Subject: Robot vacuum cleaner and mop for our home range

Hello,

We sell small household appliances and need a robot that vacuums hard floors and short-pile carpet, and also wipes with a clip-on water tank. It comes with a charging dock and a mains adapter. Our buyers want a simple machine without an app or a map of the rooms. We expect 50,000 sets a year. It sells near the bottom of the market, so cost matters a great deal.

It must pass under furniture with 100 mm clearance, and turn on the spot in a 420 mm gap with the tank fitted, bristles aside. The robot alone may weigh 3.2 kg. It should drive at 0.2 m/s or more, cross 10 mm door sills, and sweep right up to a skirting board beside it. One charge must last 90 minutes at an average draw of 24 W.

It must turn away after a push of no more than 8 N and know which side was hit. It must stop at stairs, and stop when lifted. It has to find its dock by itself.

The dust bin holds at least 0.25 litre and is carried out with up to 0.2 kg of dirt. The tank holds at least 0.15 litre. Owners must empty the bin and clear hair from the main brush without tools.

The dock may cover 200 by 150 mm of floor. The adapter is one we already buy: 230 V Europlug to EN 50075, 19 V at 0.6 A, plug 5.5 by 2.1 mm. A flat robot must be full again in 8 hours. Household safety is to EN 60335.

Our contract maker has a tool room, moulding, presses, painting, welding, board assembly and final assembly, and buys turned, cast, extruded, sheet-metal, rubber and textile parts, motors and batteries nearby.

Regards,
Product management

**Design reasoning**

**What the brief fixes**

I budget 2.8 kg for the robot, or 27.5 N on the floor. Three cases size the drive and the battery:

- Short carpet, taken as 15 % rolling resistance: 0.15 × 27.5 = 4.1 N, or 0.07 N m at each of two 34 mm wheel radii.
- A 10 mm sill, with all the weight on the two wheels: 13.7 N × 24 mm = 0.33 N m each.
- Energy: 24 W × 1.5 h = 36 Wh.

**Turning in 420 mm, under 100 mm**

| Choice | Taken | Alternative, and why it loses |
|---|---|---|
| Plan | Round, radius 170 mm, wheels on the centre line | A square front of the same half-width has corners at 240 mm and needs a 480 mm gap |
| Battery | Four 18650 cells, 14.4 V, 2.6 Ah: 37.4 Wh | Three cells give 28 Wh, or 70 minutes |
| Wheel reduction | Three spur stages, 61:1 | Two stages of 7.8 need a last gear of about 102 teeth, 82 mm across at module 0.8, larger than the wheel |
| Dust bin | Lifts out under a top lid | A rear drawer runs into the fan, and into the tank's rear wall while mopping |
| Water feed | Felt wicks | A pump meters better, but adds a motor and a wet connection; both need wiring, the wicks for their shut-off |

The main roller lies almost on the axle line, with the bin behind it and the fan behind the bin. The battery lies ahead of the axle, because a single front caster is the third support. The main board sits above the battery.

**Wheels that follow the floor**

Each wheel hangs on an arm that pivots 59.1 mm ahead of its axle and drops by 22 mm. A fixed wheel would lose the floor when the body rides up on a sill. The gears run inside the arm, with the motor on its pivot.

- Speed: 4,600 rpm / 61.3 = 75 rpm. The stretched tyre is 68.7 mm across, which gives 0.27 m/s.
- Torque: the drive is rated at 0.2 N m and limited to 0.6 N m, against 0.07 and 0.33 needed.
- Last gear pair at 0.6 N m: 0.6 / 0.0184 = 33 N on a 4.4 mm face, about 28 MPa in the acetal teeth. This is a peak, not a running load.
- Spring: about 0.226 N/mm × 42.4 mm = 9.6 N. On a 31 mm horn it presses the wheel down with 9.6 × 31 / 59.1 = 5 N. The body's weight holds the arms on their upper stops in normal driving.

A finger on the horn trips a switch from 16 mm of drop on, so a 10 mm sill doesn't read as a lift.

**Picking up dirt**

The roller is 37 mm across and 125 mm long, with two blades and two bristle strips that reach about 1 mm below the floor line. Its motor turns it at 8,100 / 7.38 = 1,100 rpm; the drive gives 0.05 N m against an estimated need of 0.04.

Two side brushes turn at 6,900 / 42.9 = 161 rpm, with 0.03 N m rated. Their tips reach 174 mm from the centre line; the bumper's rubber strip reaches 171.3 mm. So they touch a wall that the robot runs along.

The fan's 52 mm impeller has a tip speed of π × 0.052 × 14,000 / 60 = 38 m/s. I expect suction of the order of 1 kPa, so the roller does much of the work.

**Feeling walls, stairs and the dock**

The bumper slides back by 4 mm and yaws by 0.74° about two nose posts. Two sprung levers push it out, and each cuts its own light barrier. Each spring pulls with about 3.6 N at 8.2 mm from the pivot, and the bumper bears at about 22 mm: 1.3 N per lever at rest. A hit on one flank moves that side's lever by 2.6 mm and the other by 1.1. The barriers trip at 1.8 mm, which tells left from right.

Four infrared sensors look down through the front rim for stairs. Five pairs look out through the bumper's dark window. The dock sends three beams, which two vanes part into a middle lane and two sides. The robot's charging pads are 14 mm wide and the dock's contacts 10 mm, so full-width contact allows 2 mm of error each way.

**Water without a pump**

Four felt wicks, 4 mm across, are squeezed into 3.4 mm bores and meter the water. Their bosses are slotted to the tank's floor, so that the last water reaches them. Magnets on two pegs hold the tank under the robot.

**Pieces and processes at 50,000 a year**

| Family | Material | Process and what it asks |
|---|---|---|
| Chassis, shell, bumper, housings, wheels, bin, tank, dock base | ABS | Injection moulded; walls mostly 2 to 3 mm, draft, rounded inside corners; shell and bumper painted |
| Lid, front panel, dock tower, lens | PC | Injection moulded |
| Bumper window | PC, dyed | Cut from 1 mm sheet, bent hot |
| Gears | Acetal and PA6 | Injection moulded; gates kept off teeth and thrust faces |
| Caster, levers, drive socket | Acetal | Injection moulded, for low friction |
| Tyres, bumper strip | TPE | Injection moulded; the tyres in a soft grade, 50 Shore A |
| Roller core; blades | ABS; TPE | Extruded to a constant section |
| Side brush hubs | TPU | Injection moulded, then drilled for the tufts |
| Charging pads; dock contacts | Brass C260; phosphor bronze | Stamped, bent, nickel plated |
| Springs | Spring steel | Coiled wire |
| Seals, felts, cloth, flap | Foam, felt, NBR | Die cut |
| Boards | FR4 | Assembled |

One arm case serves both sides; of the arm's mouldings only the covers are handed. One motor pinion serves both wheel and both brush motors. Motors, battery pack, sintered bushes, steel pins, switches, sensors, latch, filter paper and adapter are bought. Most screws are tapping screws of 2.2 or 2.9 mm.

**Keeping 19 V away from the motors**

The two 19 V inputs have sockets of 2.5 mm pitch, so no motor's 2.0 mm plug fits them. Battery and switch leads use 3.96 mm pitch. Service loops of 240 mm to the key board and 190 mm to the bumper let both be plugged in before they are seated. The wheel leads end on the moving arms, where their ends shift by up to 4 mm, so each is cut 5 mm longer than its run.

**Assembly and service**

The chassis takes pads, sensors, switch and caster first. Then come the finished wheel modules, brush drives, roller drive and fan, the bump levers and the main board. The top shell and the bumper close it. Battery, roller, guard and side brushes go in from below.

The owner opens the lid and lifts the bin by its handle. The roller guard hooks in by two toes and is held by two finger latches.

**Check against the brief**

| Target | Verdict |
|---|---|
| Height 100 mm | Met: 90 mm |
| Turning gap 420 mm, tank on | Met: 380 mm; the tank's rear is at radius 190 |
| Robot 3.2 kg | Not shown yet: 2.8 kg is a budget; the pieces' masses are to be added up, and the robot weighed |
| 0.2 m/s | Met: 0.27 |
| 90 minutes at 24 W | Only when new: 37.4 / 24 = 1.56 h, and a loss of 4 % uses up the margin. It needs 18650 cells of more than 2.6 Ah; ageing to be tested |
| Recharge in 8 h | 2.6 / 0.49 = 5.3 h plus the tail; to be tested |
| 10 mm sill | Wheel torque suffices; grip depends on tread blocks that hook over the edge. Whether they hold, and how caster and roller guard slide up the sill, to be tested |
| Sweep to the skirting | Met with the strip against the wall: tips 2.7 mm past it; wall following to be tested |
| 8 N push, side known | Estimated 3 N at the nose, 5.5 N on a flank; to be tested |
| Stairs, lifting, docking | To be tested |
| Bin 0.25 l, 0.2 kg | Volume met: 0.31 l; handle to be tested |
| Tank 0.15 l | Met: 29,000 mm² × 4 mm + 3,900 mm² × 25.5 mm, less recesses, is about 0.2 l |
| Wiping without a puddle | Missed: 0.2 − 0.07 = 0.13 l can run onto the floor while the robot stands |
| No tools for bin and main brush | Met: lid, bin cover and the guard's two latches open by hand, and the roller then lifts out |
| Dock 200 × 150 mm | Met by the dock itself: 177 × 131; the adapter's plug stands out about 25 mm more at one side. That makes 202 mm, and the lead adds its bend: the jack must sit deeper, unless the buyer, still to be asked, leaves plug and lead out of the count |
| Adapter | Met: matching jacks on dock and robot |
| Pick-up, EN 60335 | To be tested |
| Low cost | Not costed; parts, moulds and labour to be priced before release |

**Trade-offs and open points**

- A slow climb of a 10 mm sill needs a grip coefficient near 1, so the robot relies on tread and a run-up. The run-up lifts it by only 0.27² / (2 × 9.81) = 3.7 mm, so the tyres are of a soft grade and have blocks that hook over the edge. A square edge sinks 4.3 / 2 = 2.2 mm into the 4.3 mm gaps between them. The blocks are 2.5 mm deep; at 1.6 mm the edge would strike the bottom 0.6 mm too soon. The gaps run right across the tyre, because two staggered rows would leave a straight edge no way in. Grade and blocks have to be tried on smooth sills, and may cost tyre life.
- The wicks can't be shut off. The cloth stays wet while the robot stands, and the flow depends on the felt. The cloth holds at most 29,000 mm² × 2.5 mm, or 0.07 l; the rest can form a puddle on which someone slips. The tank needs a spring-closed shut-off that the robot holds open by a magnet, through the walls, only while it drives. Still to be worked out are a valve that fits the 1.3 mm of room above the wicks, a place for the magnet and its drive, since the bin stands right over the wicks, and a pull that reaches through the tank's 2.2 mm wall, a 2.9 mm gap over the wicks and the 3 mm chassis floor. Then it has to be tested.
- The caster trails by only 6 mm, so its stem needs silicone grease to swivel freely.
- The side brushes are each held by a screw.
- The roots of most of the chassis's screw bosses and sensor pockets are sharp and could crack in a fall. This stays open: they need a radius like the 1.2 mm at the roots of the walls and ribs, then a drop test.

I haven't yet put the shut-off into the model that follows. It holds up the release.

design.py (build123d, millimetres) builds the pieces and their assembly, and ends with product, the parts list, where each made piece names the folder of its shop programs. Its other words: bodies: what moves as one, the first standing still; joins: how the copies of a body hold; joints: a tree, each at 0 in the pose drawn; stops: copies that meet at the end of a range; couples: gears, screws, belts and cables; followers: pushed along until they touch; rolls: how it runs on the floor; springs: their two ends; cables: drawn only; order: each copy with the way it comes from, and how far; show: about six seconds of the product at work; along: threaded on before the wire is fixed; beside: lies by the product; bends: pressed aside as the other moves; limbs: a latch, tab or flap that bends as part of its piece; yearly: how many are made in a year; spec: the ratings, loads, sizes and flows of such a product; drives: what moves each axis; tools: tool points with their payload. Part 1 of 4:

FILE: design.py
"""Robot vacuum cleaner and mop with its dock, adapter and water tank. The robot's front is +y, its right side +x."""

import math
from functools import cache

from build123d import *


def polar(r, angle, about=(0, 0)):
    return (about[0] + r * math.cos(math.radians(angle)), about[1] + r * math.sin(math.radians(angle)))


def both(*points):
    """Points on the right side, then their mirror images on the left."""
    return [*points, *((-x, *rest) for x, *rest in points)]


def centres(module, z1, z2):
    return module * (z1 + z2) / 2


# Mouldings and screws
WALL, THIN, RIB, DRAFT, SHUT_OFF = 3.0, 2.0, 1.6, 1.0, 3.1
WALL_R, THIN_R, ROOT_R = WALL / 2, THIN / 2, 1.2  # inside corners between such walls, and at the roots of the chassis's walls and ribs
PILOT, CLEAR, BOSS = 2.3, 3.2, 6.2  # for tapping screws 2.9
SMALL_PILOT, SMALL_CLEAR, SMALL_BOSS = 1.7, 2.5, 4.8  # for tapping screws 2.2
PIN, PIN_PRESS, HINGE_PRESS, PIN_RUN = 2.0, 1.98, 1.99, 2.2  # knurled pins and motor shafts
POST_FOOT, POST_BORE = 10.6, 7.6  # hollow posts that a screw and its driver pass through
BOARD = 1.6
DIRECTOR = 0.3  # energy directors of the ultrasonic welds, drawn as moulded, before they melt down

# Body
RADIUS = 170
UNDERSIDE = 12
FLOOR = UNDERSIDE + WALL
DISH_FLAT, DISH_EDGE, LEDGE = 153, 160, 20
SKIRT_FOOT = LEDGE + WALL
TRAY, DECK, DECK_EDGE, SHELF = 74, 77.5, 147, 73
SHELF_UNDER = SHELF - WALL
RIM = [(150, 81), (155, 81), (156.5, 79.5), (165.5, 77.5), (169.2, 71.5)]
RIM_UNDER = [(154, 78.2, WALL_R), (155.5, 77), (164, 75, WALL), (166.2, 70.8, WALL)]
TRAY_UNDER = [(0, TRAY - WALL), (113.5, TRAY - WALL), (116.2, 73.6), (118.5, 75.5, WALL_R), (146, DECK - WALL)]
SEAM_X, SEAM_Y, SEAM_SLANT, SEAM_GAP, SEAM_LEAN = 150, 6.5, 24, 5.5, 2.1
SHELL_POSTS, SHELL_POST_TOP = both((125, -82), (88, -122), (70, 55), (45, 129)), 64
VENT_WIDTH, VENT_LEVELS = 33, [38, 43, 48, 53, 58]
JACK_ANGLE, JACK_Z, JACK_HOLE, JACK_RECESS, JACK_SEAT = -22, 46, 8.2, 10.6, RADIUS - 2
JACK_FIELD, JACK_FIELD_FLOOR = (28, 15), RADIUS - 1.4  # the shallow panel round it
SWITCH_AT, SWITCH_SEAT = (124, -62), 17.5

# Lid, keys and latch
LID_RADIUS, LID_RIM, LID_UNDER, LID_TOP, LID_FRONT, PANEL_REAR = 110, 75.5, 77, 79.5, 81.6, 83.2
HINGE_X, HINGE_Y, HINGE_Z, LID_OPEN = 40, 73.5, 74.2, 92
HINGE_LENGTH, HINGE_ARM, HINGE_SLOT = 36, 29.6, 3.6  # each arm has two knuckles, between three lugs
BADGE_Y, BADGE_RECESS, BADGE_SIZE = 2, (98, 39), (85, 31)
PANEL_SCREWS = both((20, 92), (48, 92))
KEYS, KEY_LAMPS = [(0, 62), *both((30, 41), (51, 41))], [(-31, 62), (-51, 62)]
KEY_BOARD_SIZE, KEY_BOARD_AT, KEY_BOARD_TOP = (124, 35), (0, 51), 67.5
KEY_BOARD_SCREWS = both((14, 39), (58, 54))
LATCH_AT = (0, -98)

# Bumper
BUMPER_FOOT, BUMPER_INSIDE, BUMPER_TRAVEL = 24, 167, 4
WINDOW_LOW, WINDOW_HIGH, WINDOW_END, WINDOW_CORNER, WINDOW_GAP, WINDOW_SEAT, WINDOW_SHEET = 28, 61, 22, 5, 0.4, 168.4, 1.0
RETAINER_FOOT, STRIP_FOOT = 14, 17.5
NOSE_POST, SIDE_POST, BUMPER_POST_TOP = (19, 154.2), (154.4, 18), SHELF_UNDER - 0.3
BUMPER_POSTS = both(NOSE_POST, SIDE_POST)
# Struck on one side, the bumper yaws about its nose posts: that side goes right back and inward, the other stays forward
BUMPER_YAW = math.degrees(BUMPER_TRAVEL / 2 / SIDE_POST[0])
BUMPER_SWAY = math.radians(BUMPER_YAW) * (NOSE_POST[1] - SIDE_POST[1])
SENSOR_ANGLES, WALL_EYE_TURN, SENSOR_BOARD_TOP = [43, 66, 90, 114, 137], 20, 58  # the outer two look sideways, to follow a wall
SENSOR_BOARD_SCREWS = both(polar(157, 55), polar(157, 76))
RECEIVER_AT, RECEIVER_SEAT, RECEIVER_TOP, RECEIVER_D = (0, 159), 79.5, 90, 20
LEVER_PIVOT, LEVER_Z, LEVER_HEIGHT = (76, 129.5), 36, 5
LEVER_EYE, LEVER_WIDTH, LEVER_NOSE, LEVER_TOUCH = (4.5, 7), 3.8, 8, polar(162.8, 68)  # the eye from the pivot
LEVER_ANGLE = math.degrees(math.atan2(LEVER_TOUCH[1] - LEVER_PIVOT[1], LEVER_TOUCH[0] - LEVER_PIVOT[0]))
LEVER_STOP, LEVER_REST = polar(11, LEVER_ANGLE - 20, LEVER_PIVOT), -1.5  # a post holds the lever against its spring while the bumper is off
LEVER_ANCHOR, FLAG_RADIUS, FLAG_ANGLE, FLAG_TRIP = (107, 112), 18, 164, 4.7  # the flag cuts the beam at 1.8 mm of the lever's nose
INTERRUPTER_AT, INTERRUPTER_FOOT = polar(FLAG_RADIUS, FLAG_ANGLE, LEVER_PIVOT), 28
CLIFF_RADIUS, CLIFF_ANGLES, CLIFF_SEAT = 153, [34.5, 75, 105, 145.5], 21

# Wheel modules. An arm's frame: origin on the motor's face, x toward the axle, z outboard.
WHEEL_D, WHEEL_WIDTH, RIM_D, TRACK, WHEEL_DROP = 68, 16, 59, 230, 22
AXLE_Z = WHEEL_D / 2
WHEEL_STAGES = [(0.5, 12, 52), (0.6, 13, 52), (0.8, 13, 46)]  # module, pinion, wheel: 61 to 1
FIRST_PIN = centres(*WHEEL_STAGES[0])
SECOND_PIN = FIRST_PIN + centres(*WHEEL_STAGES[1])
ARM = SECOND_PIN + centres(*WHEEL_STAGES[2])
ARM_X, ARM_DEPTH, ARM_NOSE, ARM_TAIL = TRACK / 2 + WHEEL_WIDTH / 2 + 1, 15, 14.5, 22
ARM_SWING = math.degrees(math.asin(WHEEL_DROP / ARM))
SECOND_HUB_END = 3.4
ARM_SCREWS = [(21, 17.4), (21, -17.4), (ARM + 23.5, 0)]
HORN, HORN_ROOT, HORN_TIP, STUB_D, TRUNNION_D = 31, 8, 4.5, 8, 28.3
MOTOR_HOLES = 17
TYRE_KEYS, TYRE_KEY, TYRE_LUGS = 6, (5, 1), 24  # on each half of the rim, staggered: they drive the tyre and hold it both ways sideways
TYRE_STRETCH = 0.4  # a side, onto the rim; the tyre is drawn as moulded, and its tread grows by nearly as much
TYRE_TREAD = 2.5  # a sill's square edge sinks 2.2 deep between two blocks
WHEEL_HUB_D, SPOKES, SPOKE_WIDTH = 13.4, 6, 1.3
BUSH_BORE, BUSH_D, BUSH_LENGTH, SHAFT_D, SHAFT_FLATS = 8, 11, 4, 7.85, 6
WELL_IN, WELL_OUT, WELL_REAR, WELL_FRONT, SADDLE_X = 105, 143.5, -36, 40, ARM_X - 0.5
HOUSING_SCREWS = [(117, 78.5), (110, -43), (150.5, -25)]
HOUSING_TOP, HOUSING_DRAFT, HOOD_R, HOOD_WALL = AXLE_Z + ARM_TAIL + THIN, 3, WHEEL_D / 2 + 1.2, 1.5
SPRING_X, SPRING_ANCHOR_Y = ARM_X + ARM_DEPTH + 1, -29
# The springs press the wheels down, but leave the arms on their upper stops up to 0.24 N m at the wheel. A finger on the horn trips the drop switch from 16 mm of the wheel's drop on
FINGER_AT, FINGER_D, FINGER_LENGTH = 27.5, 3.6, 8
DROP_SWITCH_SIZE, DROP_SWITCH_HOLES, DROP_SWITCH_TAGS, DROP_LEVER_PIVOT, DROP_LEVER_FREE = (12.8, 6.5, 5.8), both((3.25, -5)), 5.08, (-5.6, 0.2), 18
DROP_LEVER_FLAT = 0.35  # at full drop the finger presses the lever flat on the switch, which is of the D2F-L pattern
DROP_SWITCH_AT = (128.3, ARM - FINGER_AT * WHEEL_DROP / ARM - FINGER_D / 2 - DROP_LEVER_FLAT, HOUSING_TOP + DROP_SWITCH_SIZE[2] / 2)
# A spring is drawn from the near side of its post to that of its eye; the hooks round them are left off
WHEEL_HOOKS, LEVER_HOOKS = (3.6, 5.1), (2.7, 3.4)
WHEEL_SPRING = dict(wire=0.7, outer=7, active_coils=42, free_length=37, fitted_length=ARM - SPRING_ANCHOR_Y - sum(WHEEL_HOOKS))
LEVER_EYE_AT = (LEVER_PIVOT[0] + LEVER_EYE[0], LEVER_PIVOT[1] + LEVER_EYE[1])
LEVER_SPRING = dict(wire=0.5, outer=5.5, active_coils=18, free_length=17, fitted_length=math.dist(LEVER_EYE_AT, LEVER_ANCHOR) - sum(LEVER_HOOKS))
LEVER_ANCHOR_TOP = LEVER_Z + 3.4

# Caster, charging pads, battery and main board
CASTER_Y, CASTER_TRAIL, CASTER_D, CASTER_WIDTH, CASTER_PRESS, CASTER_ROOF, CASTER_BOSS_TOP = 128, 6, 20, 14, 2.97, 25, 36
PAD_X, PAD_Y, PAD_WIDTH, PAD_LENGTH, PAD_SHEET, PAD_FACE, PAD_SEAT, PAD_SCREW_Y = 31, 119, 14, 18, 0.5, 11.5, 15.5, 133.5
BAY_HALF, BAY_REAR, BAY_FRONT, BAY_ROOF, DOOR_TOP = 38.5, 37.5, 106.5, 36.5, 16.5
BAY_RECESS, BAY_RECESS_TOP = (48, 52), 40  # for the pack's protection board
BAY_Y = (BAY_REAR + BAY_FRONT) / 2
DOOR_SCREWS = both((44, 62))
BATTERY_PLUG_AT, BATTERY_PLUG_SIZE, BATTERY_LEAD_X = (13, 30.5), (18, 7.5, 13), 27.6
MAIN_BOARD_SIZE, MAIN_BOARD_AT, MAIN_BOARD_Z = (96, 84), (0, 80), 46
MAIN_BOARD_SCREWS = both((31, 54), (31, 99))

# Sockets: JST PH 2.0; JST XH 2.5 for the two charging inputs, so that no motor's plug fits them; and for the battery's current JST VH 3.96,
# which are entered from the rear, as the key board lies over them
MAIN_SOCKETS = {"battery": (-7, 52), "switch": (8, 52), "jack": (26, 43), "fan": (43, 48), "roller": (-43, 48), "pads": (-24, 117), "bumper": (0, 117), "keys": (24, 117)}
MAIN_SOCKETS |= {f"{side} {name}": (43 * sign, y) for side, sign in (("right", 1), ("left", -1)) for name, y in (("wheel", 68), ("brush", 85), ("sensors", 102))}
PH_PITCH = 2.0
KEY_SOCKET, SENSOR_SOCKET, RECEIVER_LEAD, DOCK_SOCKETS = (16, 61), (0, 153), (0, 157), {"jack": (-24, 108), "contacts": (24, 108)}

# Side brushes. A gearbox's frame: origin on the output axis at its underside, x toward the motor.
BRUSH_AT, BRUSH_RADIUS, BRUSH_Z, BRUSH_PHASES = (95, 95), 79, 7, (17, 50)
BRUSH_ARM, TUFT_ROOT, TUFT_SOCKET = 28, 21, 3
BRUSH_DROOP, BRUSH_APEX = 9, 2.2  # the arms slope down from this height in the hub, so that the floor bends each tuft up by 4 mm
GEARBOX_Z, GEARBOX_ANGLE, GEARBOX_DEPTH = 17, 15, 13
BRUSH_STAGE, BRUSH_MOTOR_X = (0.5, 12, 42), 30  # three such stages, 43 to 1
BRUSH_STEP = centres(*BRUSH_STAGE)
BRUSH_FOLD = math.degrees(math.acos((BRUSH_MOTOR_X**2 + 3 * BRUSH_STEP**2) / (4 * BRUSH_MOTOR_X * BRUSH_STEP)))
BRUSH_PINS = [polar(-BRUSH_STEP, BRUSH_FOLD, (BRUSH_MOTOR_X, 0)), polar(BRUSH_STEP, BRUSH_FOLD)]
BRUSH_MOTOR_SCREWS = [polar(r, BRUSH_FOLD + 90, (BRUSH_MOTOR_X, 0)) for r in (MOTOR_HOLES / 2, -MOTOR_HOLES / 2)]
GEARBOX_LUGS = [(-17.3, 0), (34, 21.5), (34, -21.5)]
GEARBOXES = [Location((*BRUSH_AT, GEARBOX_Z), 180 - GEARBOX_ANGLE), Location((-BRUSH_AT[0], BRUSH_AT[1], GEARBOX_Z), GEARBOX_ANGLE)]

# Main roller. Its gear case's frame: origin on the roller's axis, y up, z outboard.
ROLLER_Y, ROLLER_D, ROLLER_HALF, SCRAPER_Y = 4, 37, 62.5, -15
ROLLER_BITE, SCRAPER_BITE, SCRAPER_HEIGHT = 1, 0.3, 12  # blades, bristles and scraper reach so far under the floor, which bends them
ROLLER_Z = ROLLER_D / 2 - ROLLER_BITE
CHAMBER_R, CHAMBER_LEFT, CHAMBER_RIGHT = 19.5, -78.5, 83.5
ROLLER_STAGES, ROLLER_LEAN = [(0.6, 15, 60), (0.8, 13, 24)], 14  # 7.4 to 1
ROLLER_PIN = polar(centres(*ROLLER_STAGES[1]), 90 + ROLLER_LEAN)
ROLLER_MOTOR = polar(centres(*ROLLER_STAGES[0]), 90 + ROLLER_LEAN, ROLLER_PIN)
ROLLER_MOTOR_SCREWS = [polar(r, ROLLER_LEAN, ROLLER_MOTOR) for r in (8, -8)]
GEAR_CASE_X, GEAR_CASE_DEPTH, GEAR_CASE_FOOT = -84, 13, 13
GEAR_CASE_LUGS, GEAR_CASE_SCREWS = [22.5, -30.5], [(11.5, 31), (-24, 27.5), (12.5, -3)]
CHAMBER_SCREWS = both((58, -21), (58, 29))
GUARD_FOOT, GUARD_REAR, GUARD_FRONT, GUARD_WALL, CAP_D, CAP_KEY, SADDLE_AT = 5, -23, 37, 1.8, 16, 2.4, 72
# The guard hooks in by two toes at the rear, and swings up until two finger latches at its front corners catch on the floor
TOE_X, TOE_HOOK, CLIP_X, CLIP_SPAN, CLIP_BARB, CLIP_WIDTH, CLIP_TOP, CLIP_SEAT = 72, 2.2, 66.5, 5, 0.8, 10, 27, FLOOR + 0.1

# Dust bin and fan
BIN_FOOT, BIN_TOP, BIN_HALF, BIN_FRONT, BIN_REAR, BIN_RAKE, BIN_REAR_RAKE = FLOOR, 68, 86, -28, -79, 14, 5
FILTER_HALF, BIN_SHOULDER = 68, -59  # the bin is narrower round the filter; ahead of that it holds 0.31 litre
INLET_Z, INLET_SIZE, OUTLET_Z, OUTLET_SIZE, GASKET, GASKET_GAP = 44, (56, 15), 51.7, (62, 7), 4, 2.8
FILTER_Y, FILTER_DEPTH, FILTER_GAP, FILTER_SEAL = -61, 13, 1.4, 2
CATCH_Y, CATCH_Z, CATCH_WIDTH, TAB_WIDTH, TAB_FOOT = -38, 52, 9, 16, 44.5
FLAP_SIZE, FLAP_ABOVE, FLAP_GLUED, FLAP_OPEN = (62, 28, 0.5), 17, 6, 70  # its top edge stands so far above the inlet's middle
HANDLE_X, HANDLE_Y, HANDLE_Z, HANDLE_LUG, HANDLE_EYE = 45, -49, BIN_TOP + THIN + 2.9, 5.3, 7
FAN_AT, FAN_FLOOR, FAN_DEPTH, IMPELLER_D, FAN_EYE, FAN_BLADES = (-29, -125), 30, 14, 52, 24, 9
FAN_MOUNTS, FAN_SCREWS, FAN_OUTLET_Y = [(-43, -3), (47, 8), (47, -15)], [(-24, 26), (38.8, -3), (-24, -24.5)], -28
INTAKE_FOOT, VANE_TOP = FAN_DEPTH + THIN + DIRECTOR, 7.7
FAN_VENTS, FAN_VENT_D = both(polar(8.5, 55), polar(8.5, -55)), 4  # the impeller's back draws cooling air through the motor

# Dock. Its frame: origin under the middle of the ramp's front edge.
DOCK_PLACE = Location((-97.5, 266, 0), 1)
DOCK_TOE, DOCK_CORNER, DOCK_BACK, DOCK_SHOULDER, DOCK_HOLLOW = 52, (90, 108), 131, (76, 68), 78
RAMP_TOE, DOCK_DECK, RAMP_LENGTH, DOCK_HEIGHT = 4, 10, 72, 100
CONTACT_WIDTH, CONTACT_SHEET, CONTACT_Z, CONTACT_TOP, CONTACT_SCREW_Y = 10, 0.8, 4, 14.5, 90  # a docked robot's pads press them down by 1.5
DOCK_POSTS, DOCK_POST_TOP, DOCK_BOARD_SCREWS, DOCK_BOARD_TOP = both((58, 90)), 88, both((38, 103)), 88
SOLE_SCREWS, SOLE_PROPS, SOLE = both((44, 86), (50, 112)), [(0, 77), (0, 115), *both((57, 77))], 1.5
DOCK_LAMP, DOCK_JACK_Z = (18, 101), 21
# Two vanes under the cap narrow the middle beam to a slit, and shade a lane as wide as themselves from both side beams, in which the pads meet the contacts
BEAM_Y, BEAM_PITCH, BEAM_TOE, VANE_SLIT, VANE_HALF, VANE_FRONT, VANE_REAR, VANE_FOOT = 113.5, 7.5, 18, 2, 9.5, 85, 106, 76
DOCK_FLANK = math.degrees(math.atan2(DOCK_CORNER[0] - DOCK_SHOULDER[0], DOCK_CORNER[1] - DOCK_SHOULDER[1]))
DOCK_JACK = polar(28, 90 + DOCK_FLANK, (-DOCK_SHOULDER[0], DOCK_SHOULDER[1]))
ADAPTER_PLACE = Location((-196, 150, 0), -11)

# Water tank. Its frame: origin under the robot's centre when it is plugged on, y toward its rear wall.
CLOTH = 2.5  # the mop cloth lies under the tank
TANK_PLACE = Location((96.5, 103, CLOTH), -11.3)
TANK_TONGUE, TANK_FRONT, TANK_NECK, TANK_HALF, TANK_INNER, TANK_OUTER = 100, 38, 94, 127, 169, 190
TANK_WALL, TANK_BASE, TANK_DECK, TANK_HEIGHT = 2.2, 2, 8.5, 34
TANK_SEAM = TANK_BASE + DIRECTOR
TANK_PEGS, PEG_TOP, PEG_MAGNET = both((74, 99)), 19, 4
SOCKET_ROOF = PEG_TOP + PEG_MAGNET + 1.6  # the magnets meet with the cloth pressed to 1.6 on the floor
HOOK_TAPES, HOOK_TAPE = both((58, 120)), (20, 70, 0.8)  # they hold the cloth
LABEL_AT, LABEL_D, TANK_EYE, TANK_STUDS = (0, 120), 80, (0, 60), both((89, 49))
LABEL_RIM, FILLER_RIB = 85, 79  # a bead round the label, and the angle of a rib beside the filler
WICK_D, WICK_BORE, WICK_BOSS, WICK_SLOT = 4, 3.4, 7.2, 1.2  # the felt, squeezed in its bore, meters the water
WICKS, WICK_PAD_X, FILLER_AT, STRAP_END = both((29, 66), (65, 66)), 47, (0, 182), (-42, 177)


# ---- Sketches and features that many pieces share ----


def discs(points, d):
    with BuildSketch() as plan:
        with Locations(*(p[:2] for p in points)):
            Circle(d / 2)
    return plan.sketch


def disc(d, at=(0, 0)):
    return discs([at], d)


def outline(points, r=0):
    """A polygon whose corners have the radius r, or their own as a third number."""
    with BuildSketch() as plan:
        Polygon(*(p[:2] for p in points), align=None)
        for x, y, *own in points:
            if radius := own[0] if own else r:
                fillet(plan.vertices().sort_by_distance((x, y, 0))[0], radius)
    return plan.sketch


def block(x0, x1, y0, y1, r=0):
    return outline([(x0, y0), (x1, y0), (x1, y1), (x0, y1)], r)


def oblongs(points, width, height, r=0, turn=0):
    with BuildSketch() as plan:
        with Locations(*points):
            RectangleRounded(width, height, r, rotation=turn) if r else Rectangle(width, height, rotation=turn)
    return plan.sketch


def oblong(width, height, r=0, at=(0, 0), turn=0):
    return oblongs([at], width, height, r, turn)


def stadium(length, width, at=(0, 0), turn=0):
    with BuildSketch() as plan:
        with Locations(at):
            SlotOverall(length, width, rotation=turn)
    return plan.sketch


def hull(*circles):
    """The band round circles (centre, radius), which are given anticlockwise."""
    tangents = []
    for (a, ra), (b, rb) in zip(circles, circles[1:] + circles[:1]):
        tangents.append(math.degrees(math.atan2(b[1] - a[1], b[0] - a[0]) - math.acos((ra - rb) / math.dist(a, b))))
    with BuildSketch() as plan:
        with BuildLine():
            for k, (centre, r) in enumerate(circles):
                after, r_after = circles[(k + 1) % len(circles)]
                CenterArc(centre, r, tangents[k - 1], (tangents[k] - tangents[k - 1]) % 360)
                Line(polar(r, tangents[k], centre), polar(r_after, tangents[k], after))
        make_face()
    return plan.sketch


def bar(a, b, width):
    return hull((a, width / 2), (b, width / 2))


def arc_band(inner, outer, start, end):
    """Part of a ring about the origin, anticlockwise between two angles that are less than 180 degrees apart."""
    return (disc(2 * outer) - disc(2 * inner)) & outline([(0, 0), *(polar(2 * outer, angle) for angle in (start, (start + end) / 2, end))])


def paired(sketch):
    with BuildSketch() as plan:
        add(sketch)
        mirror(about=Plane.YZ)
    return plan.sketch


def inset(sketch, by):
    with BuildSketch() as plan:
        add(sketch)
        offset(amount=-by, kind=Kind.INTERSECTION)
    return plan.sketch


def double_d(d, flats):
    return disc(d) & oblong(flats, d + 2)


def teeth(module, count, shift):
    """Involute teeth of 20 degrees with 0.06 of backlash each; one tooth points along +x. Pinions have their tips shortened."""
    pitch, pressure = module * count / 2, math.radians(20)
    base, root, tip = pitch * math.cos(pressure), pitch + module * (shift - 1.25), pitch + module * (shift + (0.9 if shift > 0 else 1))
    involute = lambda r: math.tan(a := math.acos(min(base / r, 1))) - a
    half = lambda r: math.degrees((module * (math.pi / 2 + 2 * shift * math.tan(pressure)) - 0.06) / (2 * pitch) + involute(pitch) - involute(r))
    start = max(base, root)
    flank = [start, (start + tip) / 2, tip]
    edges = []
    for middle in (360 * k / count for k in range(count)):
        for way in (-1, 1):
            edges.append(Edge.make_three_point_arc(*(polar(r, middle + way * half(r)) for r in flank)))
            if root < start:
                edges.append(Edge.make_line(polar(root, middle + way * half(start)), polar(start, middle + way * half(start))))
        edges.append(Edge.make_line(polar(tip, middle - half(tip)), polar(tip, middle + half(tip))))
        edges.append(Edge.make_line(polar(root, middle + half(start)), polar(root, middle + 360 / count - half(start))))
    return Face(Wire(edges))


def pinion_teeth(stage):
    return teeth(stage[0], stage[1], 0.3)


def wheel_teeth(stage):
    return teeth(stage[0], stage[2], -0.3)


def tapered(sketch, z0, z1, draft=DRAFT, on=Plane.XY):
    """Solids that are as large as the sketch at z0 and narrow toward z1."""
    solids = [Solid.extrude(face.moved(Location((0, 0, z0))), (0, 0, z1 - z0)) for face in sketch.faces()]
    if draft:
        neutral = Plane((0, 0, z0), z_dir=(0, 0, z1 - z0))
        solids = [s.draft([f for f in s.faces() if abs(f.normal_at().Z) < 0.5], neutral, draft) for s in solids]
    return [s.moved(Location(on) if isinstance(on, Plane) else on) for s in solids]


def level(shape, z):
    """The edges that lie at that height."""
    return [edge for edge in shape.edges() if all(abs((edge @ t).Z - z) < 0.001 for t in (0, 0.5, 1))]


def creases(shape, z):
    """The edges above that height at which two faces meet at an angle, each with the two normals."""
    normals = {}
    for face in shape.faces():
        for edge in face.edges():
            normals.setdefault(edge, []).append(face.normal_at(edge @ 0.5))
    return {edge: pair for edge, pair in normals.items() if len(pair) == 2 and (edge @ 0.5).Z > z + 0.001 and pair[0].get_angle(pair[1]) > 20}


def above(shape, z):
    return list(creases(shape, z))


def upright_corners(part, z):
    """The inside corners in which walls that stand at that height meet each other."""
    return [edge for edge, (a, b) in creases(part, z).items() if abs((edge % 0.5).Z) > 0.9 and part.is_inside(edge @ 0.5 + (a - b) * 0.05)]


def roots(part, z):
    """The edges round what stands on a level face at that height."""
    return [edge for face in part.faces().filter_by(Plane.XY) if abs(face.center().Z - z) < 0.001 for wire in face.inner_wires() for edge in wire.edges()]


def pad(sketch, z0, z1, draft=DRAFT, on=Plane.XY):
    add(tapered(sketch, z0, z1, draft, on))


def pocket(sketch, z0, z1, draft=DRAFT, on=Plane.XY):
    add(tapered(sketch, z0, z1, draft, on), mode=Mode.SUBTRACT)


def dome(sketch, z0, z1, r, draft=DRAFT, mode=Mode.ADD):
    """A pad whose edge at z1 has the radius r."""
    add([solid.fillet(r, level(solid, z1)) for solid in tapered(sketch, z0, z1, draft)], mode=mode)


def basin(sketch, z0, z1, r, draft=DRAFT):
    """A pocket whose floor meets its walls with the radius r."""
    dome(sketch, z0, z1, r, draft, Mode.SUBTRACT)


def trim(sketch, z0, z1, draft=DRAFT, on=Plane.XY):
    add(tapered(sketch, z0, z1, draft, on), mode=Mode.INTERSECT)


def holes(points, d, z0, z1, on=Plane.XY):
    pocket(discs(points, d), z0, z1, 0, on)


def pilots(points, d, mouth, end):
    """Cored holes for tapping screws."""
    pocket(discs(points, d), mouth, end, 0.6)


def turned(profile, r=0, at=(0, 0), mode=Mode.ADD):
    """Revolves a profile of (radius, height) about an upright axis."""
    face = outline(profile, r).face().moved(Location(Plane.XZ))
    add(Solid.revolve(face, 360, Axis.Z).moved(Location(at)), mode=mode)


def bush_seat(at, mouth, way):
    """A press seat for a sintered bush, with a lead-in."""
    r = (BUSH_D - 0.08) / 2
    turned([(0, mouth), (r + 0.3, mouth), (r, mouth + way), (r, mouth + way * BUSH_LENGTH), (0, mouth + way * BUSH_LENGTH)], at=at, mode=Mode.SUBTRACT)


def hollow_posts(points, z0, z1, bore_from):
    """Posts for a screw that is driven from below, deep inside."""
    pad(discs(points, POST_FOOT), z0, z1, 0.6)
    pocket(discs(points, POST_BORE), bore_from, z1 - THIN, 0.6)
    holes(points, CLEAR, z1 - 3, z1)


def director(face, wall, z):
    """A ridge of 60 degrees along the middle of a wall that is welded on at the edge of that face."""
    pad(inset(face, wall / 2 - 0.25) - inset(face, wall / 2 + 0.25), z, z + DIRECTOR, 30)


def flat(place, points):
    """Where points of a placed unit lie in the plan."""
    return [tuple((place * Location(p)).position)[:2] for p in points]


ALONG_X, ALONG_Y = Plane.YZ, Plane.XZ  # sketches in (y, z) pushed along +x, and in (x, z) pushed along -y


# ---- Shell, lid and bumper ----


def behind_seam(shift=0.0):
    """The plan behind the two slanted seams between shell and bumper."""
    y = lambda x: SEAM_Y + shift - (x - SEAM_X) * math.tan(math.radians(SEAM_SLANT))
    return outline([(-260, -260), (260, -260), (260, y(260)), (0, y(0)), (-260, y(260))])


def before_seam(shift):
    return block(-250, 250, -100, 250) - behind_seam(shift)


def vent_slots():
    """The exhaust slots run square to the jack's hole, so that both can be drawn by slides."""
    across = Plane((0, 1.5 - RADIUS, 0), x_dir=(*polar(1, JACK_ANGLE), 0), z_dir=(*polar(1, JACK_ANGLE - 90), 0))
    return tapered(oblongs([(0, z) for z in VENT_LEVELS], VENT_WIDTH, 2.6, 1.2), -12, 100, 0, across)


def jack_plane():
    """Square to the shell's wall at the charging jack, its z pointing outward from the robot's axis."""
    return Plane((0, 0, JACK_Z), x_dir=(*polar(1, JACK_ANGLE + 90), 0), z_dir=(*polar(1, JACK_ANGLE), 0))


def make_top_shell():
    half = [(FILTER_HALF + 2.5, -86.5, 9), (FILTER_HALF + 2.5, BIN_SHOULDER - 2.5, 4), (BIN_HALF + 7.5, BIN_SHOULDER - 2.5, 12), (BIN_HALF + 7.5, -11, 9)]
    bin_opening = outline([*half, *((-x, y, r) for x, y, r in half[::-1])])
    (nose_x, nose_y), (side_x, side_y), slot = NOSE_POST, SIDE_POST, BOSS + 0.4
    side_way = [(side_x + BUMPER_SWAY, side_y), SIDE_POST, (side_x - BUMPER_SWAY, side_y - BUMPER_TRAVEL), (side_x, side_y - BUMPER_TRAVEL)]
    with BuildPart() as shell:
        # Rear rim and skirt, closed at both seams
        turned([(146, SKIRT_FOOT), (146, DECK), (DECK_EDGE, DECK), *((*p, 0.8) for p in RIM), (RADIUS, SKIRT_FOOT)])
        with BuildPart(mode=Mode.INTERSECT):
            pad(behind_seam(), SHELF_UNDER, 85)
            pad(behind_seam(), SHELF_UNDER, 20, SEAM_LEAN)
        with BuildPart(mode=Mode.SUBTRACT):
            turned([(140, SKIRT_FOOT), (140, DECK - WALL), (148, DECK - WALL), (151.3, 78.2, WALL_R), *RIM_UNDER, (RADIUS - WALL, SKIRT_FOOT)])
            pocket(before_seam(-THIN), SHELF_UNDER, 85, -DRAFT)
        # Deck, with the ledge and tray that the lid lies in
        turned([(0, TRAY), (110.8, TRAY), (111, 76.5), (115, 76.5, 1), (117.5, 78.5, 1), (146, DECK), (DECK_EDGE, DECK), (DECK_EDGE, DECK - WALL), *TRAY_UNDER[::-1]])
        # Front shelf that the bumper slides on
        with BuildPart():
            turned([(144.2, SHELF_UNDER), (160.5, SHELF_UNDER), (160.4, SHELF), (147.1, SHELF, 0.9), (DECK_EDGE, DECK), (146, DECK), (142, 76), (142, 74.8), (144.1, 74.5, WALL_R)])
            pad(disc(35, RECEIVER_AT) & disc(2 * 146), SHELF_UNDER, 76, -DRAFT)
            pad(paired(arc_band(158, 162, 3, 10)), SHELF_UNDER, SHELF)
            trim(before_seam(-1), 60, 85, 0)
        pocket(disc(31, RECEIVER_AT), DECK + 1, SHELF, 8)
        # Slots for the bumper's nose posts, and windows in which its side posts also sway
        pocket(paired(bar(NOSE_POST, (nose_x, nose_y - BUMPER_TRAVEL), slot) + hull(*((corner, slot / 2) for corner in side_way))), SHELF, SHELF_UNDER, 0)
        for x, y in [*SENSOR_BOARD_SCREWS, RECEIVER_AT]:
            pocket(bar((x, y - BUMPER_TRAVEL), (x, y + 30), 8), SHELF, SHELF_UNDER, 0)
        # Ribs under the rear deck
        ribs = arc_band(147.5, 147.5 + RIB, -168, -12) + [bar(polar(119.5, -angle), polar(148, -angle), RIB) for angle in range(20, 161, 14)]
        pad(ribs, DECK - 1, SHELL_POST_TOP + 1, 0.6)
        # Tray: bin opening with its collar, hinge slot, keys, latch seat
        pad(inset(bin_opening, -THIN), TRAY - 1, 62)
        fillet(roots(shell, TRAY - WALL), THIN_R)
        pocket(bin_opening, TRAY, 62)
        pocket(outline([(-84, 69.5), (84, 69.5), (84, 80.5), (74, 84), (58, 84), (58, 88), (-58, 88), (-58, 84), (-74, 84), (-84, 80.5)], 1), 80, TRAY - WALL)
        holes(KEYS, 9, TRAY - WALL, TRAY)
        holes(KEY_LAMPS, 4, TRAY - WALL, TRAY)
        holes(PANEL_SCREWS, SMALL_CLEAR, TRAY - WALL, TRAY)
        holes(PANEL_SCREWS, SMALL_BOSS + 0.3, TRAY - 1.5, TRAY)
        pocket(oblong(10, 9, 0.5, LATCH_AT), TRAY, TRAY - WALL, 0)
        pad(discs(KEY_BOARD_SCREWS, SMALL_BOSS), TRAY - 1, KEY_BOARD_TOP)
        pilots(KEY_BOARD_SCREWS, SMALL_PILOT, KEY_BOARD_TOP, TRAY - 1)
        # Bosses for the chassis screws, exhaust slots and the jack's hole
        for x, y in SHELL_POSTS:
            roof = TRAY - 1 if math.hypot(x, y) < LID_RADIUS else DECK - 1 if math.hypot(x, y) < DECK_EDGE else 78.4
            pad(disc(BOSS + 0.3, (x, y)), roof, SHELL_POST_TOP, 0.6)
            pilots([(x, y)], PILOT, SHELL_POST_TOP, roof - 0.5)
        add(vent_slots(), mode=Mode.SUBTRACT)
        pocket(disc(JACK_HOLE), 160, 175, 0, jack_plane())
        pocket(disc(JACK_RECESS), JACK_SEAT, 175, 0, jack_plane())
        pocket(oblong(*JACK_FIELD, 3), JACK_FIELD_FLOOR, 175, 0, jack_plane())
    return shell.part


HINGES = both((HINGE_X, HINGE_Y))


def hinge_lug(half):
    return outline([(HINGE_Y - half - 0.6, LID_UNDER + 1), (HINGE_Y - half, HINGE_Z - half, half - 0.2), (HINGE_Y + half, HINGE_Z - half, half - 0.2), (HINGE_Y + half + 0.6, LID_UNDER + 1)])


def striker_section():
    return outline([(-1.8, LID_UNDER + 1), (-1.7, 75), (-1.1, 73.6), (-1.1, 71.6), (-1.7, 71), (-0.6, 69), (0.6, 69), (1.7, 71), (1.1, 71.6), (1.1, 73.6), (1.7, 75), (1.8, LID_UNDER + 1)])


def make_lid():
    with BuildPart() as lid:
        turned([(0, LID_TOP), (LID_RADIUS - 0.1, LID_TOP, 1.2), (LID_RADIUS, LID_RIM), (108.3, LID_RIM), (108.1, LID_UNDER), (0, LID_UNDER)])
        pocket(outline([(LID_FRONT - 0.6, LID_TOP), (LID_FRONT, LID_TOP - 0.6), (LID_FRONT, LID_UNDER), (HINGE_Y - 4, LID_UNDER), (HINGE_Y - 7, LID_RIM), (HINGE_Y - 7, 70), (120, 70), (120, LID_TOP)]), -120, 120, 0, ALONG_X)
        pocket(stadium(*BADGE_RECESS, (0, BADGE_Y)), LID_TOP, LID_TOP - 0.8, 40)
        with BuildPart():  # hinge lugs and latch striker
            pad(hinge_lug(2.7), -65, 65, 0, ALONG_X)
            trim(oblongs(HINGES, HINGE_LENGTH + 0.6, 20) - oblongs(HINGES, HINGE_ARM + 0.5, 30) + oblongs(HINGES, HINGE_SLOT - 0.5, 20), LID_UNDER + 1, 70, 0.6)
        holes([(HINGE_Y, HINGE_Z)], PIN_RUN, -65, 65, ALONG_X)
        pad(striker_section(), -LATCH_AT[1] - 1.5, -LATCH_AT[1] + 1.5, 0, ALONG_Y)
    return lid.part


def make_lid_badge():
    with BuildPart() as badge:
        pad(stadium(*BADGE_SIZE), 0, 0.8, 0)
    return badge.part


CRANK_FOOT, KNUCKLE_Y, KNUCKLE_TOP = 64.3, 76.1, HINGE_Z + 2.4
KNUCKLE_FACE = (KNUCKLE_Y - (KNUCKLE_TOP - CRANK_FOOT) * math.tan(math.radians(SHUT_OFF)), KNUCKLE_TOP)  # the open lid stops at its foot, and the mould shuts off along it
CRANK = [(PANEL_REAR, 80), (PANEL_REAR - 0.6, CRANK_FOOT), (KNUCKLE_Y, CRANK_FOOT)]  # the hollow in a hinge arm that the lid's tail swings into


def make_front_panel():
    arm = outline([(80, LID_UNDER + 1), (80, CRANK[2][1]), CRANK[2], (*KNUCKLE_FACE, 2), (71, KNUCKLE_TOP, 2.2), (71.3, 60), (87.2, 60), (87.6, LID_UNDER + 1)])
    with BuildPart() as panel:
        turned([(0, LID_TOP), (LID_RADIUS - 0.1, LID_TOP, 1.2), (LID_RADIUS, TRAY), (108.2, TRAY), (108, LID_UNDER), (0, LID_UNDER)])
        trim(block(-120, 120, 80, 120), 60, 85, 0)
        with BuildPart():  # cranked hinge arms
            pad(arm, -65, 65, 0, ALONG_X)
            trim(oblongs(HINGES, HINGE_ARM, 40) - oblongs(both((HINGE_X, CRANK[2][0] - 4.5)), HINGE_SLOT, 10), LID_UNDER + 1, 60, 0.6)
        pad(oblongs(both(*((x, 100) for x in (26.5, 33, 40, 53.5))), 1.5, 28) & disc(2 * 109), LID_UNDER + 1, TRAY + 0.2)  # gussets
        pocket(outline([*CRANK[:2], (79, CRANK[1][1]), (79, CRANK[0][1])]), -120, 120, 0, ALONG_X)
        holes([(HINGE_Y, HINGE_Z)], HINGE_PRESS, -65, 65, ALONG_X)
        pad(discs(PANEL_SCREWS, SMALL_BOSS), LID_UNDER + 1, TRAY - 1.5)
        pilots(PANEL_SCREWS, SMALL_PILOT, TRAY - 1.5, LID_TOP - 1)
    return panel.part


def window_band(radius, margin=0.0):
    """The sensor window's place on the bumper's face, from that radius outward."""
    with BuildPart() as band:
        pad(block(WINDOW_END + margin, 200, WINDOW_LOW + margin, WINDOW_HIGH - margin, WINDOW_CORNER), -180, 180, 0, ALONG_X)
        pocket(disc(2 * radius), 0, 80, 0)
    return band.part


def sensor_apertures():
    return oblongs([(polar(RADIUS, angle)[0], 51) for angle in SENSOR_ANGLES], 18, 11, 2)


def make_bumper():
    with BuildPart() as bumper:
        turned([(148, 78.2), (148.1, 78.9), *((*p, 0.8) for p in RIM), (RADIUS, BUMPER_FOOT), (BUMPER_INSIDE, BUMPER_FOOT), *RIM_UNDER[::-1]])
        pocket(behind_seam(SEAM_GAP - 0.4), 81, 20, -SEAM_LEAN)
        add(window_band(WINDOW_SEAT), mode=Mode.SUBTRACT)
        pocket(sensor_apertures(), -100, -175, 0, ALONG_Y)
        # Seat of the receiver
        with BuildPart():
            pad(disc(RECEIVER_D - 0.6, RECEIVER_AT), 71.5, RECEIVER_SEAT)
            turned([(0, 70), (0, 78.8), (154, 78.8), (156, 77.8), (164.5, 75.8), (167.5, 70)], mode=Mode.SUBTRACT)
        pad(disc(17, RECEIVER_AT), 79, 77)
        pocket(disc(RECEIVER_D + 1.4, RECEIVER_AT), 82, RECEIVER_SEAT, 10)
        pad(disc(15.6, RECEIVER_AT) - disc(13, RECEIVER_AT), RECEIVER_SEAT, RECEIVER_SEAT + 1.2)
        pocket(oblong(6.2, 4.2, 0, RECEIVER_LEAD), RECEIVER_SEAT, RECEIVER_SEAT - 1, 0)
        pocket(oblong(4.8, 2.8, 0, RECEIVER_LEAD), RECEIVER_SEAT, 76, 0)
        # Shouldered bosses that ride in the shell's slots, and bosses for the sensor board
        pad(oblongs(both(NOSE_POST), 9.6, 6.6, 3.2), 78.4, SHELF + 0.1)
        pad(paired(disc(6.6, SIDE_POST) + bar(SIDE_POST, (SIDE_POST[0] - 1, SIDE_POST[1] + 10), THIN)), 78.4, SHELF + 0.1)
        pad(discs(BUMPER_POSTS, BOSS), SHELF + 1, BUMPER_POST_TOP, 0)
        pilots(BUMPER_POSTS, PILOT, BUMPER_POST_TOP, 78.4)
        pad(discs(SENSOR_BOARD_SCREWS, SMALL_BOSS + 0.2), 78, SENSOR_BOARD_TOP, 0.6)
        pilots(SENSOR_BOARD_SCREWS, SMALL_PILOT, SENSOR_BOARD_TOP, SENSOR_BOARD_TOP + 14)
    return bumper.part


def make_bumper_window():
    with BuildPart() as window:
        add(window_band(WINDOW_SEAT, WINDOW_GAP))
        trim(disc(2 * (WINDOW_SEAT + WINDOW_SHEET)), 0, 80, 0)
    return window.part


def make_bumper_strip():
    middle = (STRIP_FOOT + BUMPER_FOOT) / 2
    with BuildPart() as strip:
        turned([(BUMPER_INSIDE, STRIP_FOOT), (171, STRIP_FOOT, 1.5), (171.6, middle, 8), (171, BUMPER_FOOT, 1.5), (BUMPER_INSIDE, BUMPER_FOOT)])
        trim(block(-180, 180, 8, 180), 0, 30, 0)
    return strip.part


def make_bumper_retainer():
    with BuildPart() as retainer:
        turned([(161.4, RETAINER_FOOT), (169.8, RETAINER_FOOT), (169.7, STRIP_FOOT), (BUMPER_INSIDE, STRIP_FOOT), (166.8, 26), (165.2, 26), (165, 16.2), (161.5, 16.2)])
        trim(block(-180, 180, 8, 180), RETAINER_FOOT, 30)
        for x, y in BUMPER_POSTS:
            pad(bar((x, y), (x * 162.5 / math.hypot(x, y), y * 162.5 / math.hypot(x, y)), POST_FOOT - 0.6), RETAINER_FOOT, 16.2)
        hollow_posts(BUMPER_POSTS, RETAINER_FOOT, BUMPER_POST_TOP, RETAINER_FOOT)
    return retainer.part


def make_receiver_lens():
    top = RECEIVER_TOP - THIN - RECEIVER_SEAT
    with BuildPart() as lens:  # the cone in its roof turns light from all sides down onto the receiver
        turned([(9.5, 0), (9.3, top), (5, top), (0.6, top - 3), (0, top - 3), (0, top - 4.6), (1.2, top - 4.6), (5.5, top - 1.6), (7.7, top - 1.6), (7.9, 0)])
    return lens.part


def make_receiver_cap():
    with BuildPart() as cap:
        turned([(0, THIN), (RECEIVER_D / 2 - 0.1, THIN, 0.8), (RECEIVER_D / 2, 0), (4.8, 0), (3.4, -1), (0, -1)])
    return cap.part


# ---- Dock ----


def dock_plan(ramp):
    """The plan of the dock's tower, or with ramp that of its whole base."""
    corner, front = DOCK_CORNER, (DOCK_TOE, 0) if ramp else DOCK_SHOULDER
    with BuildSketch() as plan:
        with BuildLine():
            ThreePointArc(corner, (0, DOCK_BACK), (-corner[0], corner[1]))
            Line((-corner[0], corner[1]), (-front[0], front[1]))
            Line((-front[0], 0), front) if ramp else ThreePointArc((-front[0], front[1]), (0, DOCK_HOLLOW), front)
            Line(front, corner)
        make_face()
        fillet(plan.vertices().group_by(Axis.Y)[0], 20 if ramp else 17)
        fillet(plan.vertices().group_by(Axis.Y)[-1], 7)
    return plan.sketch


def above_ramp(drop):
    return outline([(-12, RAMP_TOE - 1 - drop), (RAMP_LENGTH, DOCK_DECK - drop), (RAMP_LENGTH, 30), (-12, 30)])


def dock_jack_plane():
    return Plane((*DOCK_JACK, DOCK_JACK_Z), x_dir=(0, 0, 1), z_dir=(*polar(1, 180 + DOCK_FLANK), 0))


def make_dock_base():
    ridges, ridge_top = both((PAD_X, 37)), DOCK_DECK - 0.6
    contact_screws = both((PAD_X, CONTACT_SCREW_Y))
    with BuildPart() as base:
        pad(dock_plan(True), 0, DOCK_DECK, 2)
        pocket(above_ramp(0), -100, 100, 0, ALONG_X)
        pad(oblongs(ridges, 17.5, 68, 3), 3, ridge_top, 14)
        pocket(stadium(124, 43, (0, -19), 90), DOCK_DECK, 1.5, 16)  # the caster's pocket
        with BuildPart(mode=Mode.SUBTRACT) as room:
            pad(inset(dock_plan(True), 2.2), 0, DOCK_DECK - THIN, 2)
            pocket(above_ramp(THIN), -100, 100, 0, ALONG_X)
            pocket(stadium(126, 45, (0, -19), 90), DOCK_DECK, 0, 12)
            fillet([edge for edge in above(room, 0) if abs((edge % 0.5).Z) < 0.5], THIN_R)
            dome(oblongs(ridges, 12, 62, 1.5), 0, ridge_top - THIN, THIN_R, 2)
        pocket(oblongs(both((PAD_X, 22.5)), CONTACT_WIDTH + 1.2, 26, 0.6), ridge_top, ridge_top - THIN - THIN_R, 0)
        pad(oblongs(both((PAD_X, 42)), 13, RIB), ridge_top - 1, CONTACT_Z + CONTACT_SHEET - 0.3)  # the contacts press up against these ribs
        # Inside the tower
        pad(inset(dock_plan(False), 3.1) - inset(dock_plan(False), 4.7), DOCK_DECK, DOCK_DECK + 2.5)
        hollow_posts(DOCK_POSTS, DOCK_DECK - 1, DOCK_POST_TOP, DOCK_DECK - THIN)
        pad(discs(contact_screws, SMALL_BOSS + 0.6), DOCK_DECK - 1, DOCK_DECK + 3)
        pad(discs(contact_screws, SMALL_BOSS + 0.6), DOCK_DECK - 1, CONTACT_Z + CONTACT_SHEET)
        pilots(contact_screws, SMALL_PILOT, CONTACT_Z, DOCK_DECK + 1.5)
        holes(both((PAD_X, 104)), 8, DOCK_DECK - THIN, DOCK_DECK)
        pad(discs(SOLE_SCREWS, SMALL_BOSS), DOCK_DECK - 1, DOCK_DECK + 5.5)
        pilots(SOLE_SCREWS, SMALL_PILOT, DOCK_DECK - THIN, DOCK_DECK + 4)
    return base.part


def make_dock_sole():
    with BuildPart() as sole:
        pad(inset(dock_plan(True), 2.4) - stadium(126.4, 45.4, (0, -19), 90), 0, SOLE, 2)
        pad(discs(SOLE_PROPS + SOLE_SCREWS, 8), 1, DOCK_DECK - THIN)
        pocket(discs(SOLE_PROPS + SOLE_SCREWS, 5), 0, DOCK_DECK - THIN - SOLE)
        holes(SOLE_SCREWS, SMALL_CLEAR, 0, DOCK_DECK)
    return sole.part


def make_dock_tower():
    with BuildPart() as tower:
        pad(inset(dock_plan(False), 0.35), DOCK_DECK, DOCK_HEIGHT - WALL, 0.7)
        pocket(inset(dock_plan(False), 2.95), DOCK_DECK, DOCK_HEIGHT - WALL, 0.7)
        pocket(disc(JACK_HOLE), -4, 4, 0, dock_jack_plane())
    return tower.part


def make_dock_cap():
    under = DOCK_HEIGHT - WALL
    with BuildPart() as cap:
        pad(inset(dock_plan(False), 0.9), under, DOCK_HEIGHT, 3)
        fillet(cap.edges().group_by(Axis.Z)[-1], 1.5)
        pad(inset(dock_plan(False), 4.2) - inset(dock_plan(False), 5.7), under, under - 2.5)
        pad(discs(DOCK_POSTS, BOSS), under, DOCK_POST_TOP)
        pilots(DOCK_POSTS, PILOT, DOCK_POST_TOP, under)
        pad(discs(DOCK_BOARD_SCREWS, SMALL_BOSS), under, DOCK_BOARD_TOP)
        pilots(DOCK_BOARD_SCREWS, SMALL_PILOT, DOCK_BOARD_TOP, under - 1)
        holes([DOCK_LAMP], 3.2, under, DOCK_HEIGHT)
        vane = block(VANE_SLIT / 2, VANE_SLIT / 2 + RIB, VANE_FRONT, VANE_REAR) + block(VANE_SLIT / 2, VANE_HALF, VANE_FRONT, VANE_FRONT + RIB)
        pad(paired(vane), under, VANE_FOOT, 0.6)
    return cap.part


def strip_section(start, heading, runs, sheet):
    """The section of a bent strip. It follows its right-hand face: straights by their length, bends by (angle, inner radius)."""
    right, left, point = [], [], start
    across = lambda p: polar(sheet, heading + 90, p)
    ends = [Edge.make_line(point, across(point))]
    for run in runs:
        if isinstance(run, tuple):
            angle, inner = run
            reach = inner + sheet if angle > 0 else -inner
            centre = polar(reach, heading + 90, point)
            for side, r in ((right, reach), (left, reach - sheet)):
                side.append(Edge.make_three_point_arc(*(polar(r, heading - 90 + angle * f, centre) for f in (0, 0.5, 1))))
            heading += angle
            point = polar(reach, heading - 90, centre)
        else:
            end = polar(run, heading, point)
            right.append(Edge.make_line(point, end))
            left.append(Edge.make_line(across(point), across(end)))
            point = end
    return Face(Wire([*ends, *right, *left, Edge.make_line(point, across(point))]))


CONTACT_BEND, CONTACT_TAIL = 1.6, 6
CONTACT_RISE = (CONTACT_TOP - CONTACT_Z - CONTACT_SHEET - (2 * CONTACT_BEND + CONTACT_SHEET) * (1 - math.cos(math.radians(70)))) / math.sin(math.radians(70))
CONTACT_RUNS = [CONTACT_TAIL + 53, (70, CONTACT_BEND), CONTACT_RISE, (-70, CONTACT_BEND), 11, (-45, CONTACT_BEND), 10]


def make_dock_contact():
    with BuildPart() as contact:
        pad(strip_section((-CONTACT_TAIL, 0), 0, CONTACT_RUNS, CONTACT_SHEET), -CONTACT_WIDTH / 2, CONTACT_WIDTH / 2, 0, ALONG_Y)
        holes([(0, 0)], SMALL_CLEAR, 0, CONTACT_SHEET)
    return contact.part

def make_adapter():
    """Plug-in adapter lying on its side; the plug is a Europlug to EN 50075."""
    plug = Plane((-15, -12, 21), x_dir=(0, 0, 1), z_dir=(-1, 0, 0))
    with BuildPart() as adapter:
        pad(oblong(30, 62), 0, 42, 0)
        fillet(adapter.edges(), 6)
        pocket(oblong(50, 70, at=(0, 21)) - oblong(61, 41, 5.5, (0, 21)), -7, -6.2, 0, ALONG_X)
        pad(outline([(-17.6, 0), (-11, -6.8), (11, -6.8), (17.6, 0), (11, 6.8), (-11, 6.8)], 1.5), -1, 18, 0, plug)
        pad(discs(both((9.5, 0)), 4), 18, 28, 0, plug)
        pad(disc(8, (-2, 21)), -30, -44, 7, ALONG_Y)
    return adapter.part


def make_adapter_pin():
    with BuildPart() as pin:
        turned([(0, 0), (2, 0), (2, 9, 1.8), (0, 9)])
    return pin.part


def make_barrel_plug():
    with BuildPart() as plug:  # DC plug 5.5 x 2.1
        turned([(1.05, -9), (2.75, -9), (2.75, 0), (4.5, 0), (4.5, 17), (3, 19), (2.2, 28), (0, 28), (0, 0), (1.05, 0)])
    return plug.part


def make_ferrite():
    with BuildPart() as ferrite:
        turned([(1.3, -11), (6.5, -11, 2), (6.5, 11, 2), (1.3, 11)])
    return ferrite.part


# ---- Water tank ----

TANK_SHOULDER = (TANK_HALF, math.sqrt(TANK_INNER**2 - TANK_HALF**2) + 3)


def tank_plan():
    with BuildSketch() as plan:
        add(outline([(-TANK_TONGUE, TANK_FRONT, 3), (TANK_TONGUE, TANK_FRONT, 3), (TANK_TONGUE, TANK_NECK, 4), (*TANK_SHOULDER, 9), (TANK_HALF, 200), (-TANK_HALF, 200),
                     (-TANK_HALF, TANK_SHOULDER[1], 9), (-TANK_TONGUE, TANK_NECK, 4)]))
        Circle(TANK_OUTER, mode=Mode.INTERSECT)
        fillet(plan.vertices().group_by(Axis.Y)[-1], 34)
    return plan.sketch


def tank_eye(grow=0.0):
    return oblong(12 + 2 * grow, 10 + 2 * grow, 1.5 + grow, TANK_EYE)


def wick_pad_plan(grow=0.0):
    half = [(31, 55, 6), (31, 74, 6), (10, 74, 3.5), (14, 88, 12), (10, 102, 8)]
    return inset(outline([*half, *((-x, y, r) for x, y, r in half[::-1])]), -grow) if grow else outline([*half, *((-x, y, r) for x, y, r in half[::-1])])


def make_tank_top():
    pads = lambda grow: paired(wick_pad_plan(grow).moved(Location((WICK_PAD_X, 0))))
    scoop = lambda r, z: [(0, z), (r, z, 3), (r + 4.5, TANK_HEIGHT + 3), (0, TANK_HEIGHT + 3)]
    roof = TANK_DECK - TANK_WALL
    with BuildPart() as tank:
        pad(tank_plan(), TANK_SEAM, TANK_HEIGHT, 2)
        fillet(tank.edges().group_by(Axis.Z)[-1], 2.5)
        turned(scoop(TANK_INNER, TANK_DECK), mode=Mode.SUBTRACT)
        pocket(block(-LABEL_RIM / 2, LABEL_RIM / 2, LABEL_AT[1], TANK_INNER) & disc(2 * TANK_INNER - 8), TANK_DECK, TANK_DECK - 0.2, 0)
        pad(disc(LABEL_RIM + 0.6, LABEL_AT) - disc(LABEL_D + 2, LABEL_AT), TANK_DECK - 0.4, TANK_DECK + 0.6, 20)
        pad(arc_band(TANK_INNER + 6, TANK_OUTER - 4, FILLER_RIB - 0.4, FILLER_RIB + 0.4), TANK_HEIGHT, TANK_HEIGHT + 1.2, 20)
        pad(discs(TANK_PEGS, 24), TANK_DECK - 1, TANK_DECK + 1.5, 30)
        pad(discs(TANK_PEGS, 14.4), TANK_DECK, PEG_TOP, 2)
        with BuildPart(mode=Mode.SUBTRACT) as room:
            pad(inset(tank_plan(), TANK_WALL), TANK_SEAM, TANK_HEIGHT - TANK_WALL, 2)
            turned(scoop(TANK_INNER + TANK_WALL - 0.2, roof), mode=Mode.SUBTRACT)
            fillet(above(room, roof - 0.1), TANK_WALL / 2)
            pocket(tank_eye(TANK_WALL), roof + 1, TANK_SEAM)
            pocket(discs(TANK_STUDS, SMALL_BOSS + 0.6), roof + 1, TANK_SEAM)
            fillet(roots(room, roof), TANK_WALL / 2)
            dome(discs(TANK_PEGS, 10.8) - discs(TANK_PEGS, SMALL_BOSS), roof - 1, PEG_TOP - TANK_WALL, 0.9, 2)
            pad(discs(TANK_PEGS, 6), roof - 2, PEG_TOP - 8.4)
            pocket(pads(1.6), roof + 1, roof - 1)
        pocket(pads(0.2), TANK_DECK + 2, TANK_DECK - 1, 0)
        pocket(disc(LABEL_D + 1, LABEL_AT), TANK_DECK, TANK_DECK - 0.3, 0)
        pocket(tank_eye(), TANK_DECK, TANK_SEAM)
        pilots(TANK_PEGS, SMALL_PILOT, PEG_TOP, PEG_TOP - 7.2)
        pilots(TANK_STUDS, SMALL_PILOT, TANK_DECK, TANK_DECK - 5)
        holes([FILLER_AT], 9, TANK_HEIGHT - 2 * TANK_WALL, TANK_HEIGHT)
        holes([STRAP_END], 3, TANK_HEIGHT - TANK_WALL, TANK_HEIGHT)
    return tank.part


def make_tank_base():
    with BuildPart() as base:
        pad(tank_plan(), TANK_BASE, 0, 2)
        pad(inset(tank_plan(), TANK_WALL + 0.2) - inset(tank_plan(), TANK_WALL + 1.4), TANK_BASE, TANK_SEAM + 1.5)
        director(tank_plan(), TANK_WALL, TANK_BASE)
        director(tank_eye(TANK_WALL), TANK_WALL, TANK_BASE)
        pad(discs(WICKS, WICK_BOSS) - oblongs(WICKS, 12, WICK_SLOT) - oblongs(WICKS, WICK_SLOT, 12), TANK_BASE, 4)  # slotted, so that the last water reaches the wicks
        holes(WICKS, WICK_BORE, 0, 4)
        pocket(oblongs(HOOK_TAPES, HOOK_TAPE[0] + 1, HOOK_TAPE[1] + 1, 0.5), 0, HOOK_TAPE[2], 0)
        pocket(tank_eye(-0.15), 0, TANK_BASE, 0)
    return base.part


def make_mop_cloth():
    with BuildPart() as cloth:
        pad(inset(tank_plan(), 1.5) - tank_eye(1), 0, CLOTH, 0)
    return cloth.part


def make_wick_pad():
    with BuildPart() as cover:
        pad(wick_pad_plan(), 0, 1, 0)
        holes([(x - WICK_PAD_X, y) for x, y in WICKS[:2]], 9, 0, 1)
    return cover.part


def make_wick():
    with BuildPart() as wick:
        pad(disc(WICK_D), 0, 4, 0)
    return wick.part


def make_peg_magnet():
    with BuildPart() as magnet:
        turned([(SMALL_CLEAR / 2, 0), (6, 0), (6, PEG_MAGNET, 0.3), (2.3, PEG_MAGNET), (2.3, THIN), (SMALL_CLEAR / 2, THIN)])
    return magnet.part


def make_hook_tape():
    with BuildPart() as tape:
        pad(oblong(*HOOK_TAPE[:2]), 0, HOOK_TAPE[2], 0)
    return tape.part


def make_tank_label():
    with BuildPart() as label:
        pad(disc(LABEL_D), 0, 0.3, 0)
    return label.part


def make_filler_plug():
    end = (STRAP_END[0] - FILLER_AT[0], STRAP_END[1] - FILLER_AT[1])
    with BuildPart() as plug:
        pad(stadium(28, 13) + bar((0, 0), end, 7) + bar((0, 0), (22, -1.5), 8), 0, 1.6, 3)
        pad(stadium(22, 10), 1.6, 2.8, 20)
        pad(oblongs([(end[0] * k / 12, end[1] * k / 12) for k in range(5, 12)], 1.6, 5.6), 1.6, 2.2, 20)  # grip ribs on the strap
        pad(disc(9.7), 0, -4)
        pad(disc(9.56), -4, -5, 25)
        pocket(disc(5), -5, 0, 3)
        holes([(0, 0)], 1.3, 0, 3)  # the tank's vent
        pad(disc(3.5, end), 0, -4, 4)
    return plug.part
